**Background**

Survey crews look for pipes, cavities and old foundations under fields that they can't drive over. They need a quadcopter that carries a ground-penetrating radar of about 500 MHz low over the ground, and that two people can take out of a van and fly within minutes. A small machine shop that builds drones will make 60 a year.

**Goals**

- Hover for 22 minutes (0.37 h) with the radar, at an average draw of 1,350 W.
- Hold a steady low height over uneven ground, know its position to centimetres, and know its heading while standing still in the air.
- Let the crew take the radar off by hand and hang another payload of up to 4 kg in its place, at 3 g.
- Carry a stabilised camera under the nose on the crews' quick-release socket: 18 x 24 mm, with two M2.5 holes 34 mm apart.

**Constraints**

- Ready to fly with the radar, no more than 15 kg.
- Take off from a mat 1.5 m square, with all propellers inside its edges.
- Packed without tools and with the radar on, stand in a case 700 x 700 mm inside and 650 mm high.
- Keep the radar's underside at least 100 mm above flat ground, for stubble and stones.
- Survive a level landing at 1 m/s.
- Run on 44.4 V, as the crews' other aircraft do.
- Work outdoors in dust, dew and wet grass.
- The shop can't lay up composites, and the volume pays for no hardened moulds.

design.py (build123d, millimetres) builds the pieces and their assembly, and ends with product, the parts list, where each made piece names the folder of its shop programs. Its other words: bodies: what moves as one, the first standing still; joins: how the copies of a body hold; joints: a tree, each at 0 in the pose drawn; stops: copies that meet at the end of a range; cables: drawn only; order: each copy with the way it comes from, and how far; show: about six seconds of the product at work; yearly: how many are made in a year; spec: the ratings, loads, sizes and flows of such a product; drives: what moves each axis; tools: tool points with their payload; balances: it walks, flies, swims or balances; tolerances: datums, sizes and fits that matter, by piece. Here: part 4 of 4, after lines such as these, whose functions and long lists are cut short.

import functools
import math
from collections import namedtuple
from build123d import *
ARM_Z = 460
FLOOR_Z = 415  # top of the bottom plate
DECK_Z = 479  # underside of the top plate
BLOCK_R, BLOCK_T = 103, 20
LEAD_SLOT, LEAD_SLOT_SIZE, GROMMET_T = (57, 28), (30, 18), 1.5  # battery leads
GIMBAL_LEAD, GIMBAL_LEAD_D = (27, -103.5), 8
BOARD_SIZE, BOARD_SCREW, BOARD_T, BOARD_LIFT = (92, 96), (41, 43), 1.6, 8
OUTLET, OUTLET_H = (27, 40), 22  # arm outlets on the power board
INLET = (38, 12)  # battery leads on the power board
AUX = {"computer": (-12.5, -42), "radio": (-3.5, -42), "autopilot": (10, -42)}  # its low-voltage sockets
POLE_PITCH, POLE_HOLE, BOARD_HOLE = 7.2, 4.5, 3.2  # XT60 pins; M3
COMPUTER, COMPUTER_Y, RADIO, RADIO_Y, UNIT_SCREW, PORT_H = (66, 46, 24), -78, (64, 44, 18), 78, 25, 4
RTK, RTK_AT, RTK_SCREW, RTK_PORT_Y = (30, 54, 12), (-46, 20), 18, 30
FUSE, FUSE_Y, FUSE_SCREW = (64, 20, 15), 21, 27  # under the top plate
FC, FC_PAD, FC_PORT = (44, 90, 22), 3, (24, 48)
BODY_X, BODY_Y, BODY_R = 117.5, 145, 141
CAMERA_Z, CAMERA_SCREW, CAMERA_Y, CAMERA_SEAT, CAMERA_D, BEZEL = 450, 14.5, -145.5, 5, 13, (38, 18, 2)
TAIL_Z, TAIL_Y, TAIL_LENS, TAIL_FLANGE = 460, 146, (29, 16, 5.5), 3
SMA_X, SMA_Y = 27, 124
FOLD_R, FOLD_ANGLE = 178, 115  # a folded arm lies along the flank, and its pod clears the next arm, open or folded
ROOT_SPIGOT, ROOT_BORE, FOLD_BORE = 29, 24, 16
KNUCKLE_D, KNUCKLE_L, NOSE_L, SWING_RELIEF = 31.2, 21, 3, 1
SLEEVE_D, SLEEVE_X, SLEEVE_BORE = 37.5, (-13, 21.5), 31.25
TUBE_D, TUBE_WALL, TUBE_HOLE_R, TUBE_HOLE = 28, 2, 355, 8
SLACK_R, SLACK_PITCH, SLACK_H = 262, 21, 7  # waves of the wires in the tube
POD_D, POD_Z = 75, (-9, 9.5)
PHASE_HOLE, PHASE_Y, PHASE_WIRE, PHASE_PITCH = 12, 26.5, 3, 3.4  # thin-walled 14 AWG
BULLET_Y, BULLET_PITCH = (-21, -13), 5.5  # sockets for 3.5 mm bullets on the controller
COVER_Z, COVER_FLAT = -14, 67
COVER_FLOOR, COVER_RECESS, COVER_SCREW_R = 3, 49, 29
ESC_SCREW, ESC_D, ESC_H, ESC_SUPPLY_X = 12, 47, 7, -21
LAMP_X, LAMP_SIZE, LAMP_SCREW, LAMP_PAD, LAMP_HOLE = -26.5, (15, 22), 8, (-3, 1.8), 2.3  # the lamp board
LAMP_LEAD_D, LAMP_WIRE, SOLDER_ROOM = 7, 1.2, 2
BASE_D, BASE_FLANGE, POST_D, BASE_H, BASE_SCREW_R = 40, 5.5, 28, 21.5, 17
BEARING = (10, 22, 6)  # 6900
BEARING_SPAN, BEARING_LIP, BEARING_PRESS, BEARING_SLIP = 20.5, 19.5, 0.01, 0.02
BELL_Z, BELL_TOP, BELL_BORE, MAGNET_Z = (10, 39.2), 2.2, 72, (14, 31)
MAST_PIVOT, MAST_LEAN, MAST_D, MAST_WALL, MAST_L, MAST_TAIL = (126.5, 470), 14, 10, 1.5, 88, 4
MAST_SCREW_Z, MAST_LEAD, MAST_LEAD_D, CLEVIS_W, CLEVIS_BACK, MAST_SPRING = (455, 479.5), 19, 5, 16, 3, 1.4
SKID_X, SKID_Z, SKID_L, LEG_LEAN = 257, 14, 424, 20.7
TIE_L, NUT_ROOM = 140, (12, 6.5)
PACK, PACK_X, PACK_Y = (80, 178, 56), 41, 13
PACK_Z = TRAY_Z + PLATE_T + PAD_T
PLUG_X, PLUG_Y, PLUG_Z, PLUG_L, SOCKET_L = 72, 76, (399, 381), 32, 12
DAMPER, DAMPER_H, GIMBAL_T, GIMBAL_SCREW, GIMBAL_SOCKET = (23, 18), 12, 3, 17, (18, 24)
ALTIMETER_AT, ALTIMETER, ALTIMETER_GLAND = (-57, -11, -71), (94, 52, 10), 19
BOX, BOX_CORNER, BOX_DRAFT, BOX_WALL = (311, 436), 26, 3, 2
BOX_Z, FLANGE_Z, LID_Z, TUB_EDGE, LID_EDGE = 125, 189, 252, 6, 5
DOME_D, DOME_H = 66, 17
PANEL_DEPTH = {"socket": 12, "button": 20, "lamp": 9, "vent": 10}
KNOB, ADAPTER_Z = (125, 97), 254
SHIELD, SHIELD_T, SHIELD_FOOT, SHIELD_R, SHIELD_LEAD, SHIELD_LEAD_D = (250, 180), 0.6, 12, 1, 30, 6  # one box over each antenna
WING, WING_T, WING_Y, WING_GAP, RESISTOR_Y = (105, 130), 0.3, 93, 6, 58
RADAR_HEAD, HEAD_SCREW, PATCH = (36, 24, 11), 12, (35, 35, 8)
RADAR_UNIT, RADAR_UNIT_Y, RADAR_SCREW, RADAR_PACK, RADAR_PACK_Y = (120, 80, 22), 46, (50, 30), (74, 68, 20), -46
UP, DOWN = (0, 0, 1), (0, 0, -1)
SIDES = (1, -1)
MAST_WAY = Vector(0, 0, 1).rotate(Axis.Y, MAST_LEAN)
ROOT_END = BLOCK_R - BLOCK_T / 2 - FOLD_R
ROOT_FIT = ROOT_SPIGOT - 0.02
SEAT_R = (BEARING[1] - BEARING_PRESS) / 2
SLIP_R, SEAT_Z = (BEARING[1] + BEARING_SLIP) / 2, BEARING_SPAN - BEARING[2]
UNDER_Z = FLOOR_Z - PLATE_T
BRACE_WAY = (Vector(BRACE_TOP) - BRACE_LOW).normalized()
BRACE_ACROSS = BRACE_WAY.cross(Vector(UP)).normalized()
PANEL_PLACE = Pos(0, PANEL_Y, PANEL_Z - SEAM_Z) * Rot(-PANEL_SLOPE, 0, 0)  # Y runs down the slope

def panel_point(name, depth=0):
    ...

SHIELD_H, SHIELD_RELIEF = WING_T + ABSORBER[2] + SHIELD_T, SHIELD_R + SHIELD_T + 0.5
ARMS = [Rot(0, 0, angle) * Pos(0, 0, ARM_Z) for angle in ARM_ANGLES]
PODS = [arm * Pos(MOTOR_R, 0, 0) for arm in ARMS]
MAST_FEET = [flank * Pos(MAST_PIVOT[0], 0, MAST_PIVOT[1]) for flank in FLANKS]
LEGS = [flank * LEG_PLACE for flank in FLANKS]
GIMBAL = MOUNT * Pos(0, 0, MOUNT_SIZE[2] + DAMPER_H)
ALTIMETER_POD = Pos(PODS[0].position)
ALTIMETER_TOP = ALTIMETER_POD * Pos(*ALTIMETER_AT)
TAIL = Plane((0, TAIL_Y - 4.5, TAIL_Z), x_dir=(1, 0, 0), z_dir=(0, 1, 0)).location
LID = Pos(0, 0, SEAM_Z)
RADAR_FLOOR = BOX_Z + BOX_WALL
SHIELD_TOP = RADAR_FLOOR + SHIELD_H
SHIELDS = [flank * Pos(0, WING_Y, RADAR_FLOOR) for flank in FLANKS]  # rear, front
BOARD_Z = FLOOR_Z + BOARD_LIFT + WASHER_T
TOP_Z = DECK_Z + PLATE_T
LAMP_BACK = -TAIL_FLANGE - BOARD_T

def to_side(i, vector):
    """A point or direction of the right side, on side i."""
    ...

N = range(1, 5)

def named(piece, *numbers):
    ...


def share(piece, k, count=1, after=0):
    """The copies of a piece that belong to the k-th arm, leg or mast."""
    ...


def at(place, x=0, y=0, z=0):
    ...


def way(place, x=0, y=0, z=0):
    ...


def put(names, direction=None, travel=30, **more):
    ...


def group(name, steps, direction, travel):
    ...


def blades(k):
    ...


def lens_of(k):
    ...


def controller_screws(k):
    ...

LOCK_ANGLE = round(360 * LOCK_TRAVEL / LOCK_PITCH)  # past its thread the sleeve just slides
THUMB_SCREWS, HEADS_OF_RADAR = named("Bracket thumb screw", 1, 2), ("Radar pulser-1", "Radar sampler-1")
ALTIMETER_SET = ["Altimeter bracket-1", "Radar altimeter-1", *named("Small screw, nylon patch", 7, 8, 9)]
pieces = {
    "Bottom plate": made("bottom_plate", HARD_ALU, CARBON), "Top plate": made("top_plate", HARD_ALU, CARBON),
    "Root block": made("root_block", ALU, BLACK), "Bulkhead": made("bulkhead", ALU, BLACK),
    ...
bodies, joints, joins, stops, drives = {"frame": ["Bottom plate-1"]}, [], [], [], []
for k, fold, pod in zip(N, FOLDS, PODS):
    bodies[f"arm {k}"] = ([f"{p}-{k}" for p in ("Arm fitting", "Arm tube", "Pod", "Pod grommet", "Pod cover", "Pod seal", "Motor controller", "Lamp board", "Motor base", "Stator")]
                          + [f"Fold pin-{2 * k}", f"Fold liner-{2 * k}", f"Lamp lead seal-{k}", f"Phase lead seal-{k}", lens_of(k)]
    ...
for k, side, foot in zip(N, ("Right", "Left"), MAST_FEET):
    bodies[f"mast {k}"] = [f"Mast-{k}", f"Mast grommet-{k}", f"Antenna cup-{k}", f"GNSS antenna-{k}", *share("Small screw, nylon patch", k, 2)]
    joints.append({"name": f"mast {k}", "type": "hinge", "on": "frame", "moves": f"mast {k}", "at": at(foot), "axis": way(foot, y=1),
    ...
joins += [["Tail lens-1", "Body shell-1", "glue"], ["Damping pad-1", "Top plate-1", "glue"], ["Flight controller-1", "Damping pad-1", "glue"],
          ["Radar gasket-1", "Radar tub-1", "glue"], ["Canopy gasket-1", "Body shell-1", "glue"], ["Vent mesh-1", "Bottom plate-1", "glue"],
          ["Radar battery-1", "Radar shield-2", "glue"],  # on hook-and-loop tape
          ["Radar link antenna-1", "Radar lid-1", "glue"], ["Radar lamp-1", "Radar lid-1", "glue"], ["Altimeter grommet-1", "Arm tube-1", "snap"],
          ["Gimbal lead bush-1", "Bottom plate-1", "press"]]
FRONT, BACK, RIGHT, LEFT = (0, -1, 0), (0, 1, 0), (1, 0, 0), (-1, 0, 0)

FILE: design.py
def arm_steps(k):
    """An arm is built on the bench from its root to its motor, and pushed into the body as one."""
    out, inward = way(ARMS[k - 1], x=1), way(ARMS[k - 1], x=-1)
    rings = [[f"Bearing outer ring-{n}", f"Bearing inner ring-{n}"] for n in (2 * k - 1, 2 * k)]
    bell = [put(f"Motor bell-{k}"), put(f"Motor shaft-{k}", DOWN, 45), put(f"Magnet ring-{k}", DOWN)]
    motor = [put(f"Motor base-{k}"), put(rings[1], DOWN), put(f"Bearing spacer-{k}", DOWN), put(rings[0], DOWN), put(f"Stator-{k}", UP),
             *group(f"bell {k}", bell, UP, 40), put(f"Shaft washer-{k}", DOWN), put(f"Shaft screw, thread lock-{k}", DOWN)]
    altimeter = [put(ALTIMETER_SET[0]), put(ALTIMETER_SET[1], DOWN), put(ALTIMETER_SET[2:], UP, 8)]
    cover = [put(f"Pod cover-{k}"), put(f"Pod seal-{k}", UP), put(f"Motor controller-{k}", UP), put(controller_screws(k), DOWN),
             put(f"Lamp lead seal-{k}", DOWN, 8), put(f"Lamp board-{k}", DOWN), put(lens_of(k), DOWN), put(share("Lens screw, nylon patch", k, 2), DOWN)]
    drive = [put(f"Pod-{k}"), put(f"Pod grommet-{k}", inward, 55), put(f"Phase lead seal-{k}", UP, 8), put(f"Bearing wave washer-{k}", UP, 8),
             *group(f"motor {k}", motor, UP, 20), put(share("Motor screw, thread lock", k, 4), DOWN),
             *group(f"cover {k}", cover, DOWN, 30), put(share("Cover screw, thread lock", k, 4), DOWN),
             *([*group("altimeter", altimeter, DOWN, 20), put(THUMB_SCREWS, DOWN, 8)] if k == 1 else [])]
    arm = [put(f"Arm root-{k}"), put(f"Fold liner-{2 * k - 1}", out), put(f"Fold link-{k}", out), put(f"Fold pin-{2 * k - 1}", UP),
           *group(f"tube {k}", [put(f"Arm fitting-{k}"), put(f"Fold liner-{2 * k}", inward), put(f"Arm tube-{k}", out, 70)], out, 30),
           put(f"Fold wave washer-{k}", way(ARMS[k - 1], y=1), 12), put(f"Fold pin-{2 * k}", UP),
           put(f"Lock sleeve-{k}", out, 310), *[put(n, way(ARMS[k - 1], y=i), 10) for n, i in zip(share("Catch screw", k, 2), SIDES)],
           put(f"Sleeve stop screw, thread lock-{k}", DOWN, 10), *([put("Altimeter grommet-1", DOWN, 8)] if k == 1 else []),
           *group(f"drive {k}", drive, out, 45), put(share("Locating screw, thread lock", k, 2), UP, 10), put(share("Clamp screw, thread lock", k, 4), UP, 20)]
    return [put(f"Root seal-{k}", out, 10), *group(f"arm {k}", arm, out, 70), put(f"Root dowel-{k}", UP, 12), put(share("Root screw, thread lock", k, 2), UP, 35)]


def propeller_steps(k):
    washers = share("Blade washer", k, 4)
    steps = [put(f"Hub plate-{k}"), put(washers[::2], UP), put(blades(k), UP), put(washers[1::2], UP), put(share("Blade wave washer", k, 2), UP),
             put(f"Hub cap-{k}", UP), put(share("Blade screw, thread lock", k, 2), UP)]
    return [*group(f"propeller {k}", steps, UP, 20), put(share("Hub screw, thread lock", k, 4), UP)]


def antenna_steps(k):
    """A radar antenna is built into its shield on the bench, and bonded into the tub as one."""
    steps = [put(f"Radar shield-{k}"), put(f"Shield grommet-{k}", UP, 8), put(HEADS_OF_RADAR[k - 1], DOWN, 60), put(share("Unit screw, thread lock", k, 2, 14), UP),
             *([put("Radar processor-1", UP), put(named("Unit screw, thread lock", 11, 12), DOWN, 55)] if k == 1 else [put("Radar battery-1", UP)]),
             put(f"Radar absorber-{k}", DOWN, 60),
             *[step for n in (2 * k - 1, 2 * k) for step in group(f"wing {n}", [put(f"Antenna wing-{n}"), put(share("Loading resistor", n, 2), UP)], DOWN, 20)]]
    return group(f"bow tie {k}", steps, UP, 70)


def leg_steps(k, side):
    down, inward = way(LEGS[k - 1], z=-1), (LEFT, RIGHT)[k - 1]
    brace, across = ([round(v, 5) for v in to_side(SIDES[k - 1], direction)] for direction in (BRACE_WAY, BRACE_ACROSS))
    skid = [put(f"Skid tee-{k}"), put(f"Skid-{k}", BACK, SKID_L), *[put(n, way(LEGS[k - 1], y=i)) for n, i in zip(share("Rubber foot", k, 2), SIDES)]]
    leg = [put(f"Leg-{k}"), put(f"Rivet nut-{k}", BACK, 12), put(f"{side} brace shoe-1", BACK), put(f"Brace screw, thread lock-{k}", BACK),
           put(f"Brace-{k}", brace), put(f"{side} plug holder-1", brace), put(f"Short tapping screw-{10 + k}", across, 12),
           *group(f"skid {k}", skid, down, 40), put(share("Tee screw", k, 2), way(LEGS[k - 1], x=1)), put(share("Tee nut", k, 2), way(LEGS[k - 1], x=-1), 8)]
    return [*group(f"leg {k}", leg, down, 65), put([f"Clamp screw, thread lock-{16 + k}", f"Leg clamp lever-{k}"], way(LEGS[k - 1], y=-1), 14),
            put([f"Red socket-{k}", f"Black socket-{k}"], inward, 15), put(f"Socket cap-{k}", inward, 15), put(f"Long tapping screw-{6 + k}", inward, 15)]


def mast_steps(k):
    foot = MAST_FEET[k - 1]
    along = way(foot, *MAST_WAY)
    head = [put(f"Antenna cup-{k}"), put(f"GNSS antenna-{k}", UP), put(share("Small screw, nylon patch", k, 2), DOWN, 7)]
    return [put(f"Mast grommet-{k + 2}", way(foot, x=1), 8), put(f"Mast foot-{k}", way(foot, x=1)), put(share("Short tapping screw", k, 2, 2), way(foot, x=1)),
            *group(f"mast {k}", [put(f"Mast-{k}"), put(f"Mast grommet-{k}", way(foot * Rot(0, MAST_LEAN, 0), x=-1), 6)], along, 30),
            put(f"Mast pivot screw-{k}", way(foot, y=-1), 27), *[put(n, way(foot, y=1), 10) for n in (f"Washer-{4 + k}", f"Mast disc spring-{k}", f"Mast pivot nut-{k}")],
            *group(f"antenna {k}", head, along, 25)]


PANEL_OUT, PANEL_IN = way(PANEL_PLACE, z=1), way(PANEL_PLACE, z=-1)
order = [
    put("Bottom plate-1"), put(named("Board standoff", *N), DOWN), put(named("Lead grommet", 1, 2), UP, 8), put("Gimbal lead bush-1", DOWN, 8),
    put("Vent mesh-1", UP), put(named("Washer", *N), UP),
    put(named("Root block", *N), UP), put(named("Frame screw, thread lock", *range(1, 9)), DOWN),
    put(named("Bulkhead", 1, 2), UP), put(named("Leg socket", 1, 2), DOWN), put(named("Leg socket screw, thread lock", *N), DOWN),
    put(["Payload computer-1", "Radio-1"], UP), put(named("Unit screw, thread lock", 5, 6, 7, 8), DOWN),
    *group("power", [put("Power board-1"), put(named("Arm outlet", *N), UP)], UP, 70), put(named("Unit screw, thread lock", *N), UP),
    *group("shell", [put("Body shell-1"), put("Pilot camera-1", BACK), put("Camera bezel-1", FRONT), put(named("Camera screw, nylon patch", 1, 2), FRONT),
                     put(named("Radio antenna", 1, 2), DOWN),
                     *group("tail lamp", [put("Tail lens-1"), put("Lamp board-5", FRONT), put(named("Tail lamp screw", 1, 2), FRONT)], FRONT, 20)], UP, 100),
    put(named("Short tapping screw", 1, 2), DOWN),
    *group("nose mount", [put("Nose frame-1"), put(named("Mount screw", 1, 2), UP, 8), put(named("Gimbal damper", *N), UP, 8),
                          *group("gimbal", [put("Gimbal plate-1"), put("Gimbal socket-1", UP), put(named("Small screw, nylon patch", 5, 6), DOWN)], UP, 20)], FRONT, 70),
    put(named("Long tapping screw", 1, 2), DOWN), put(named("Long tapping screw", 3, 4), FRONT),
    *[step for k in N for step in arm_steps(k)],
    *group("deck", [put("Top plate-1"), put("RTK receiver-1", UP), put(named("Unit screw, thread lock", 9, 10), DOWN),
                    put("Main fuse-1", DOWN), put(named("Unit screw, thread lock", 13, 14), UP), put("Damping pad-1", UP), put("Flight controller-1", UP)], UP, 40),
    put(named("Frame screw, thread lock", *range(9, 21)), UP),
    *leg_steps(1, "Right"), *leg_steps(2, "Left"), *mast_steps(1), *mast_steps(2),
    put(named("Tie rod, thread lock", *N), DOWN, 50), put(named("Hanger collar", *N), DOWN, TIE_L), put(named("Hanger", *N), DOWN, TIE_L),
    put("Long tapping screw-5", RIGHT, 15), put("Long tapping screw-6", LEFT, 15),
    *group("tray", [put("Tray-1"), put(named("Tray rail", 1, 2), DOWN), put(named("Tray corner", 1, 4), RIGHT), put(named("Tray corner", 2, 3), LEFT),
                    put(named("Rail screw, thread lock", 1, 2), BACK), put(named("Rail screw, thread lock", 3, 4), FRONT), put(named("Radar post", *N), DOWN),
                    put(named("Tray screw, thread lock", *N), UP), put(named("Pack pad", *N), UP),
                    put(named("Pack stop", 1, 2), UP), put(named("Short tapping screw", 7, 8, 9, 10), DOWN)], DOWN, 30),
    put(named("Tie rod nut", *N), DOWN, 12), put("Adapter plate-1", DOWN), put(named("Post screw, thread lock", *N), DOWN),
    put(named("Battery pack", 1, 2), path=[[0, 0, 5], [0, 210, 0]]), put(named("Pack strap", 1, 2), in_place="wound"), put(named("Red plug", 1, 2) + named("Black plug", 1, 2), BACK, 20),
    *group("radar", [put("Radar tub-1"), put("Radar gasket-1", UP), put(named("Tub boss", *N), UP, 70), *antenna_steps(1), *antenna_steps(2),
                     *group("lid", [put("Radar lid-1"), put(named("Well nut", *N), UP), put("Radar link antenna-1", DOWN, 80),
                                    put(["Radar socket-1", "Radar button-1", "Radar vent-1", "Radar lamp-1"], PANEL_OUT),
                                    put(["Socket nut-1", "Vent nut-1"], PANEL_IN, 11), put("Button nut-1", PANEL_IN, 19),
                                    put(named("Pillar collar", *N), DOWN, 70), put(named("Lid pillar", *N), DOWN, 70), put(named("Pillar insert", *N), DOWN, 8)], UP, 70),
                     put(named("Tub washer", *N), DOWN), put(named("Tub screw, nylon patch", *N), DOWN)], DOWN, 60),
    put(named("Radar knob", *N), UP, 18), put("Canopy gasket-1", UP),
    *group("canopy", [put("Canopy-1"), put(named("Canopy insert", 1, 4), RIGHT, 10), put(named("Canopy insert", 2, 3), LEFT, 10)], UP, 45),
    put(named("Canopy screw, nylon patch", 1, 4), RIGHT, 10), put(named("Canopy screw, nylon patch", 2, 3), LEFT, 10),
    *[step for k in N for step in propeller_steps(k)],
]


def lead(d, colour, *corners):
    """A cable in straight runs and bends of 3.2 diameters; a name among the corners is the body that carries those after it."""
    body, stations, through = "frame", [], []
    for corner in corners:
        if isinstance(corner, str):
            body = corner
        else:
            stations.append((body, Vector(*corner)))
    runs = [(b - a).normalized() for (_, a), (_, b) in zip(stations, stations[1:])]
    for (body, point), before, after in zip(stations, runs[:1] + runs, runs + runs[-1:]):
        reach = 3.2 * d * math.tan(math.radians(before.get_angle(after) / 2))
        for spot, heading in [(point - before * reach, before), (point + after * reach, after)] if reach > 0.3 else [(point, after)]:
            through.append([body, [round(v, 2) for v in spot], [round(v, 4) for v in heading]])
    return {"d": d, "finish": f"{colour} rubber", "through": through}


def through_fold(k, y, z, waves=7):
    """A wire's way from the mouth of the root through the knuckle, and on in waves: the slack that folding draws out of the tube."""
    arm = ARMS[k - 1]
    wavy = [at(arm, SLACK_R + SLACK_PITCH * n, y, z + SLACK_H * side) for n, side in enumerate((0, *(SIDES * 4)[:waves], 0))]
    return [at(arm, BLOCK_R - 25, y, z), at(arm, FOLD_R - 20, y, z), f"arm {k}", *wavy]


def from_panel(name, x=0):
    """Out of a panel part's back, and straight down."""
    start, bend = (at(LID * panel_point(name, PANEL_DEPTH[name] + extra), x) for extra in (0, 4))
    return [start, bend, (*bend[:2], UNIT_Z + 4)]


def from_head(shield):
    """Out of a radar head's side, and up through the shield's roof."""
    return [*[at(shield, 0, y, HEAD_Z + 4) for y in (RADAR_HEAD[1] / 2, SHIELD_LEAD)], at(shield, 0, SHIELD_LEAD, HEAD_LEAD_Z - RADAR_FLOOR)]


HEAD_Z, HEAD_LEAD_Z = SHIELD_H - SHIELD_T - RADAR_HEAD[2], SHIELD_TOP + 14
BOARD_TOP, PACK_END, PLUG_END, SOCKET_END = BOARD_Z + BOARD_T, PACK_Y + PACK[1] / 2, PLUG_Y + PLUG_L, PLUG_Y - SOCKET_L
COMPUTER_TOP, RADIO_TOP, FUSE_Z = FLOOR_Z + COMPUTER[2] + PORT_H, FLOOR_Z + RADIO[2] + PORT_H, DECK_Z - FUSE[2] / 2
ESC_TOP = COVER_Z + COVER_FLOOR + ESC_H
FC_PORT_Y, FC_PORT_Z, RTK_Z, UNIT_Z = FC_PORT[1], TOP_Z + FC_PAD + 9, TOP_Z + 7, SHIELD_TOP + RADAR_UNIT[2] / 2
UNIT_REAR, UNIT_FRONT, PACK_SIDE = RADAR_UNIT_Y + RADAR_UNIT[1] / 2, RADAR_UNIT_Y - RADAR_UNIT[1] / 2, -RADAR_PACK[0] / 2

# Rails
#   44.4 V: two packs in series through the 125 A main fuse; anti-spark plugs and 10 AWG leads to the power board; 30 A in hover, 103 A at full thrust.
#     Each arm outlet (XT60) feeds one motor controller (60 A) 26 A at most by two 14 AWG wires; that feeds its stator (45 A peak) by three 14 AWG phase leads.
#   12 V, 2 A, fused converter on the power board: payload computer (which feeds altimeter and gimbal socket) and radio (which feeds the pilot camera).
#   5 V, 2 A, fused converter on the power board: flight controller, which feeds RTK receiver, both compasses and tail lamp, and reads shunt and pack voltage by the same lead.
#   5 V, 0.1 A, from each motor controller: its lamp board.
#   11.1 V (12.6 V full), 0.6 A, the radar's own battery: through its button to the processor, which feeds pulser, sampler and lamp.
#     Pulser and sampler hang clear of the wings; a twin feed joins each to its bow tie, whose four resistors end on the shield.
# Signals: one twisted lead from the flight controller to each motor controller; coax from both antennas to the RTK receiver, which gives the heading;
#   a lead from the compass in each antenna, far from the pack current, to the flight controller; the radar reports by the antenna in its dome.
# There is no encoder, brake or fan. The kill switch on the remote stops all four controllers; pulling a plug cuts the supply.
cables = []
for i, colours in zip(SIDES, (("red", "black"), ("black", "red"))):
    for colour, z in zip(colours, PLUG_Z):  # pack to plug
        x, low, loop = i * (PLUG_X - 19 * (colour == "red")), PACK_Z + PACK[2] - 17, PLUG_END + 17 + (z - PLUG_Z[1]) / 2
        cables.append(lead(5, colour, (x, PACK_END, low), (x, loop, low), (i * PLUG_X, loop, z), (i * PLUG_X, PLUG_END, z)))
    x, y, z = i * (LEAD_SLOT[0] + 2), LEAD_SLOT[1] + 9, PLUG_Z[0]  # socket to board
    cables.append(lead(5, colours[0], (i * PLUG_X, SOCKET_END, z), (i * PLUG_X, SOCKET_END - 6, z), (x, y, z), (x, y, BOARD_TOP + 18),
                       (i * INLET[0], INLET[1], BOARD_TOP + 18), (i * INLET[0], INLET[1], BOARD_TOP)))
    link = [(PLUG_X, SOCKET_END, PLUG_Z[1]), (PLUG_X, SOCKET_END - 8, PLUG_Z[1]), (LEAD_SLOT[0], FUSE_Y, PLUG_Z[1]), (LEAD_SLOT[0], FUSE_Y, FUSE_Z), (FUSE[0] / 2, FUSE_Y, FUSE_Z)]
    cables.append(lead(5, "black", *[(i * x, y, z) for x, y, z in link]))  # socket to fuse, which puts the packs in series
    cables.append(lead(1.8, "black", *[(i * x, y, z)
                                       for x, y, z in ((SMA_X, SMA_Y, FLOOR_Z + 10), (SMA_X, SMA_Y, RADIO_TOP + 10), (20, RADIO_Y, RADIO_TOP + 10), (20, RADIO_Y, RADIO_TOP))]))

for k, arm, pod in zip(N, ARMS, PODS):
    i, j = (math.copysign(1, v) for v in way(arm, x=1)[:2])
    for colour, pole in zip(("black", "red"), SIDES):
        x, y = i * OUTLET[0] + pole * POLE_PITCH / 2, -j * pole * 1.9
        cables.append(lead(3.5, colour, (x, j * OUTLET[1], BOARD_TOP + OUTLET_H), (x, j * OUTLET[1], ARM_Z - 1.5), *through_fold(k, y, -1.5), at(pod, ESC_SUPPLY_X, y, -1.5)))
        cables.append(lead(LAMP_WIRE, colour, f"arm {k}", *[at(pod, x, pole * LAMP_PAD[1], z)
                                                       for x, z in ((-ESC_D / 2, ESC_TOP - 1), (LAMP_X + LAMP_PAD[0], ESC_TOP - 1), (LAMP_X + LAMP_PAD[0], COVER_Z))]))
    cables.append(lead(2.5, "white", (i * 15, j * FC_PORT_Y, FC_PORT_Z), (i * 15, j * 60, FC_PORT_Z), (i * 15, j * 60, ARM_Z + 10),
                       at(arm, 62, 0, 4), *through_fold(k, 0, 1.4), at(pod, ESC_SUPPLY_X, 0, 1.4)))
    for n in (-1, 0, 1):  # the run across the controller lets the cover be held beside the pod while they are plugged in
        x, z = n * PHASE_PITCH, ESC_TOP + 2
        cables.append(lead(PHASE_WIRE, "black", f"arm {k}", at(pod, n * BULLET_PITCH, BULLET_Y[1], z), at(pod, n * BULLET_PITCH, -6, z), at(pod, x, 10, z),
                           at(pod, x, PHASE_Y, z), at(pod, x, PHASE_Y, POD_Z[1] + 3)))

for k, foot, i, port in zip(N, MAST_FEET, SIDES, (6, -6)):
    mast, z = foot * Rot(0, MAST_LEAN, 0), MAST_PIVOT[1] + MAST_LEAD
    coax = [(i * 92, -22, z), (i * 74, -22, z), (i * 72, 72 + i * 16, z), (RTK_AT[0] + port, 72 + i * 16, z), (RTK_AT[0] + port, RTK_AT[1] + RTK_PORT_Y, RTK_Z)]
    compass = [(i * 95, -50, z + 3), (i * 64, -50, z + 3), (i * 56, -27, FC_PORT_Z + 2), (i * FC_PORT[0], -27, FC_PORT_Z + 2)]
    for d, colour, y, inside in ((1.4, "black", 0.85, coax), (1.6, "white", -0.75, compass)):  # the bend inside is slack for the mast's fold
        down = [at(mast, x, i * y, h) for x, h in ((0, MAST_L + 6.5), (0, MAST_L - 10), (2, MAST_LEAD + 20), (2, MAST_LEAD), (-7, MAST_LEAD))]
        cables.append(lead(d, colour, f"mast {k}", *down, "frame", (i * (BODY_X + 1), y, z), (i * 100, y, z), *inside))

GLAND = at(ALTIMETER_TOP, ALTIMETER[0] / 2 + ALTIMETER_GLAND, 0, -ALTIMETER[2] / 2)
cables += [
    lead(3, "black", (18, COMPUTER_Y, COMPUTER_TOP), (18, COMPUTER_Y, ARM_Z - 3), at(ARMS[0], 60, -8, 0), *through_fold(1, 3.6, 2, 2),
         *[at(ARMS[0], TUBE_HOLE_R + x, 0, z) for x, z in ((-8, -1), (8, -27))], *[at(ALTIMETER_POD, *p) for p in ((-30, 19, -28), (-8, 19, -43), (42, 4, -51))],
         (GLAND[0] + 33, *GLAND[1:]), GLAND),  # altimeter
    lead(3, "black", (12, COMPUTER_Y, COMPUTER_TOP), (12, COMPUTER_Y, ARM_Z - 6), (*GIMBAL_LEAD, ARM_Z - 6), (*GIMBAL_LEAD, UNDER_Z - 11),
         *[at(GIMBAL, 4, GIMBAL_SOCKET[1] / 2 + back, -4) for back in (17, 0)]),  # gimbal
    lead(2.5, "black", (4.5, CAMERA_Y + 23, CAMERA_Z), (4.5, -100, CAMERA_Z), (4.5, -60, ARM_Z - 1), (9, RADIO_Y, ARM_Z - 1), (9, RADIO_Y, RADIO_TOP)),  # pilot camera
    *[lead(2.5, "red", (*AUX[name], BOARD_TOP), (*AUX[name], z), (x, y, z), (x, y, top))
      for name, x, y, z, top in (("computer", -7, COMPUTER_Y, ARM_Z - 6, COMPUTER_TOP), ("radio", -12, RADIO_Y, ARM_Z - 1, RADIO_TOP))],
    lead(3, "red", *[(AUX["autopilot"][0], y, z) for y, z in ((AUX["autopilot"][1], BOARD_TOP), (AUX["autopilot"][1], ARM_Z - 18), (-62, ARM_Z - 2),
                                                               (-62, FC_PORT_Z), (-FC_PORT_Y, FC_PORT_Z))]),
    *[lead(2.5, "white", (0, j * FC_PORT_Y, FC_PORT_Z), (0, y, FC_PORT_Z), (0, y, top)) for j, y, top in ((-1, COMPUTER_Y, COMPUTER_TOP), (1, RADIO_Y, RADIO_TOP))],
    lead(2.5, "white", (RTK_AT[0], RTK_AT[1] - RTK_PORT_Y, RTK_Z), (RTK_AT[0], RTK_AT[1] - 42, RTK_Z + 3), (-FC_PORT[0], RTK_AT[1] - 42, RTK_Z + 3)),
    *[lead(LAMP_WIRE, colour, (x - 6, FC_PORT_Y, FC_PORT_Z), (x - 6, 68, FC_PORT_Z), (x - 6, 68, TAIL_Z + 3), *[at(TAIL, x, LAMP_PAD[0], LAMP_BACK - back) for back in (20, 0)])
      for colour, x in (("red", -LAMP_PAD[1]), ("black", LAMP_PAD[1]))],
    # inside the radar
    lead(2, "red", (PACK_SIDE, RADAR_PACK_Y, UNIT_Z), (-80, RADAR_PACK_Y, UNIT_Z), (-80, UNIT_REAR + 30, UNIT_Z), *from_panel("button", -3)[::-1]),
    lead(2, "black", (0, RADAR_PACK_Y + RADAR_PACK[1] / 2, UNIT_Z), (0, UNIT_FRONT, UNIT_Z)),
    *[lead(d, colour, *from_panel(name, side), (x, UNIT_REAR + 30, UNIT_Z + 4), (x, UNIT_REAR, UNIT_Z + 4))
      for name, side, x, d, colour in (("button", 3, -46, 2, "red"), ("lamp", 0, -53, 2, "white"), ("socket", 0, -36, 4, "black"))],
    lead(2.5, "black", (0, 0, LID_Z + DOME_H - BOX_WALL - PATCH[2]), *[(0, y, UNIT_Z + 30) for y in (0, RADAR_UNIT_Y)], (0, RADAR_UNIT_Y, SHIELD_TOP + RADAR_UNIT[2])),
    lead(3, "black", *from_head(SHIELDS[0]), (0, UNIT_REAR, HEAD_LEAD_Z)),
    lead(3, "black", *from_head(SHIELDS[1]), *[(50, y, HEAD_LEAD_Z) for y in (-WING_Y - SHIELD_LEAD, UNIT_FRONT)]),
    *[lead(1, "white", at(shield, i * (WING_GAP / 2 + 2), 0, HEAD_Z), at(shield, i * (WING_GAP / 2 + 2), 0, WING_T)) for shield in SHIELDS for i in SIDES],  # twin feeds
]


def held(*sizes):
    """Fits that are held closer than the general tolerance: a point on each, and its band."""
    return {"general": "ISO 2768-mK", "features": [{"at": list(point), "size": band} for point, band in sizes]}


tolerances = {
    "Root block": held(((0, -ROOT_SPIGOT / 2, 0), "H7")),
    "Arm root": held(((ROOT_END + BLOCK_T / 2, -ROOT_FIT / 2, 0), "h7"), ((-NOSE_L / 2, -KNUCKLE_D / 2, 0), "h7")),
    "Arm fitting": held(((KNUCKLE_L - 5, -KNUCKLE_D / 2, 0), "h7")),
    "Lock sleeve": held(((KNUCKLE_L / 2, 0, SLEEVE_BORE / 2), "H7")),
    "Motor base": held(((SEAT_R, 0, SEAT_Z + BEARING[2] / 2), "JS6"), ((SLIP_R, 0, BEARING[2] / 2), "JS6"), ((POST_D / 2 - 0.02, 0, BEARING_SPAN / 2), "h7")),
    "Motor shaft": held(((BEARING[0] / 2, 0, BEARING_SPAN / 2), "js6")),
    "Motor bell": held(((BELL_BORE / 2, 0, sum(MAGNET_Z) / 2), "H7")),
}

product = {
    "name": "Survey quadcopter drone with ground radar box",
    "yearly": 60,
    "pieces": pieces, "bodies": bodies, "joins": joins, "joints": joints, "stops": stops, "drives": drives, "order": order, "cables": cables,
    "balances": True,
    "tools": [{"on": "Adapter plate-1", "at": [0, 0, ADAPTER_Z], "payload_kg": 4}],  # in place of the radar
    "tolerances": tolerances,
    "show": [{"move": {f"lock {k}": LOCK_ANGLE for k in N}, "seconds": 0.5},
             {"move": {f"fold {k}": FOLD_ANGLE for k in N}, "seconds": 0.8},
             {"move": {f"fold {k}": 0 for k in N}, "seconds": 0.9},
             {"move": {f"lock {k}": 0 for k in N}, "seconds": 0.5},
             {"light": True, "seconds": 0.3},
             {"move": {f"rotor {k}": 2160 for k in N}, "seconds": 3.5, "steady": True}],
    "spec": {"grams": 12000, "volts": 44.4, "watts": 1350, "run_hours": 0.37, "use": "outdoor", "rpm": 3000,
             "loads": [{"on": "Pod-1", "newtons": 126, "way": UP},  # 40 N m at the fold; full thrust is 74 N
                       {"on": "Adapter plate-1", "newtons": 120, "way": DOWN},  # the rated payload at 3 g
                       {"on": "Skid-1", "newtons": 590, "way": UP}]},  # a landing at 1 m/s
}
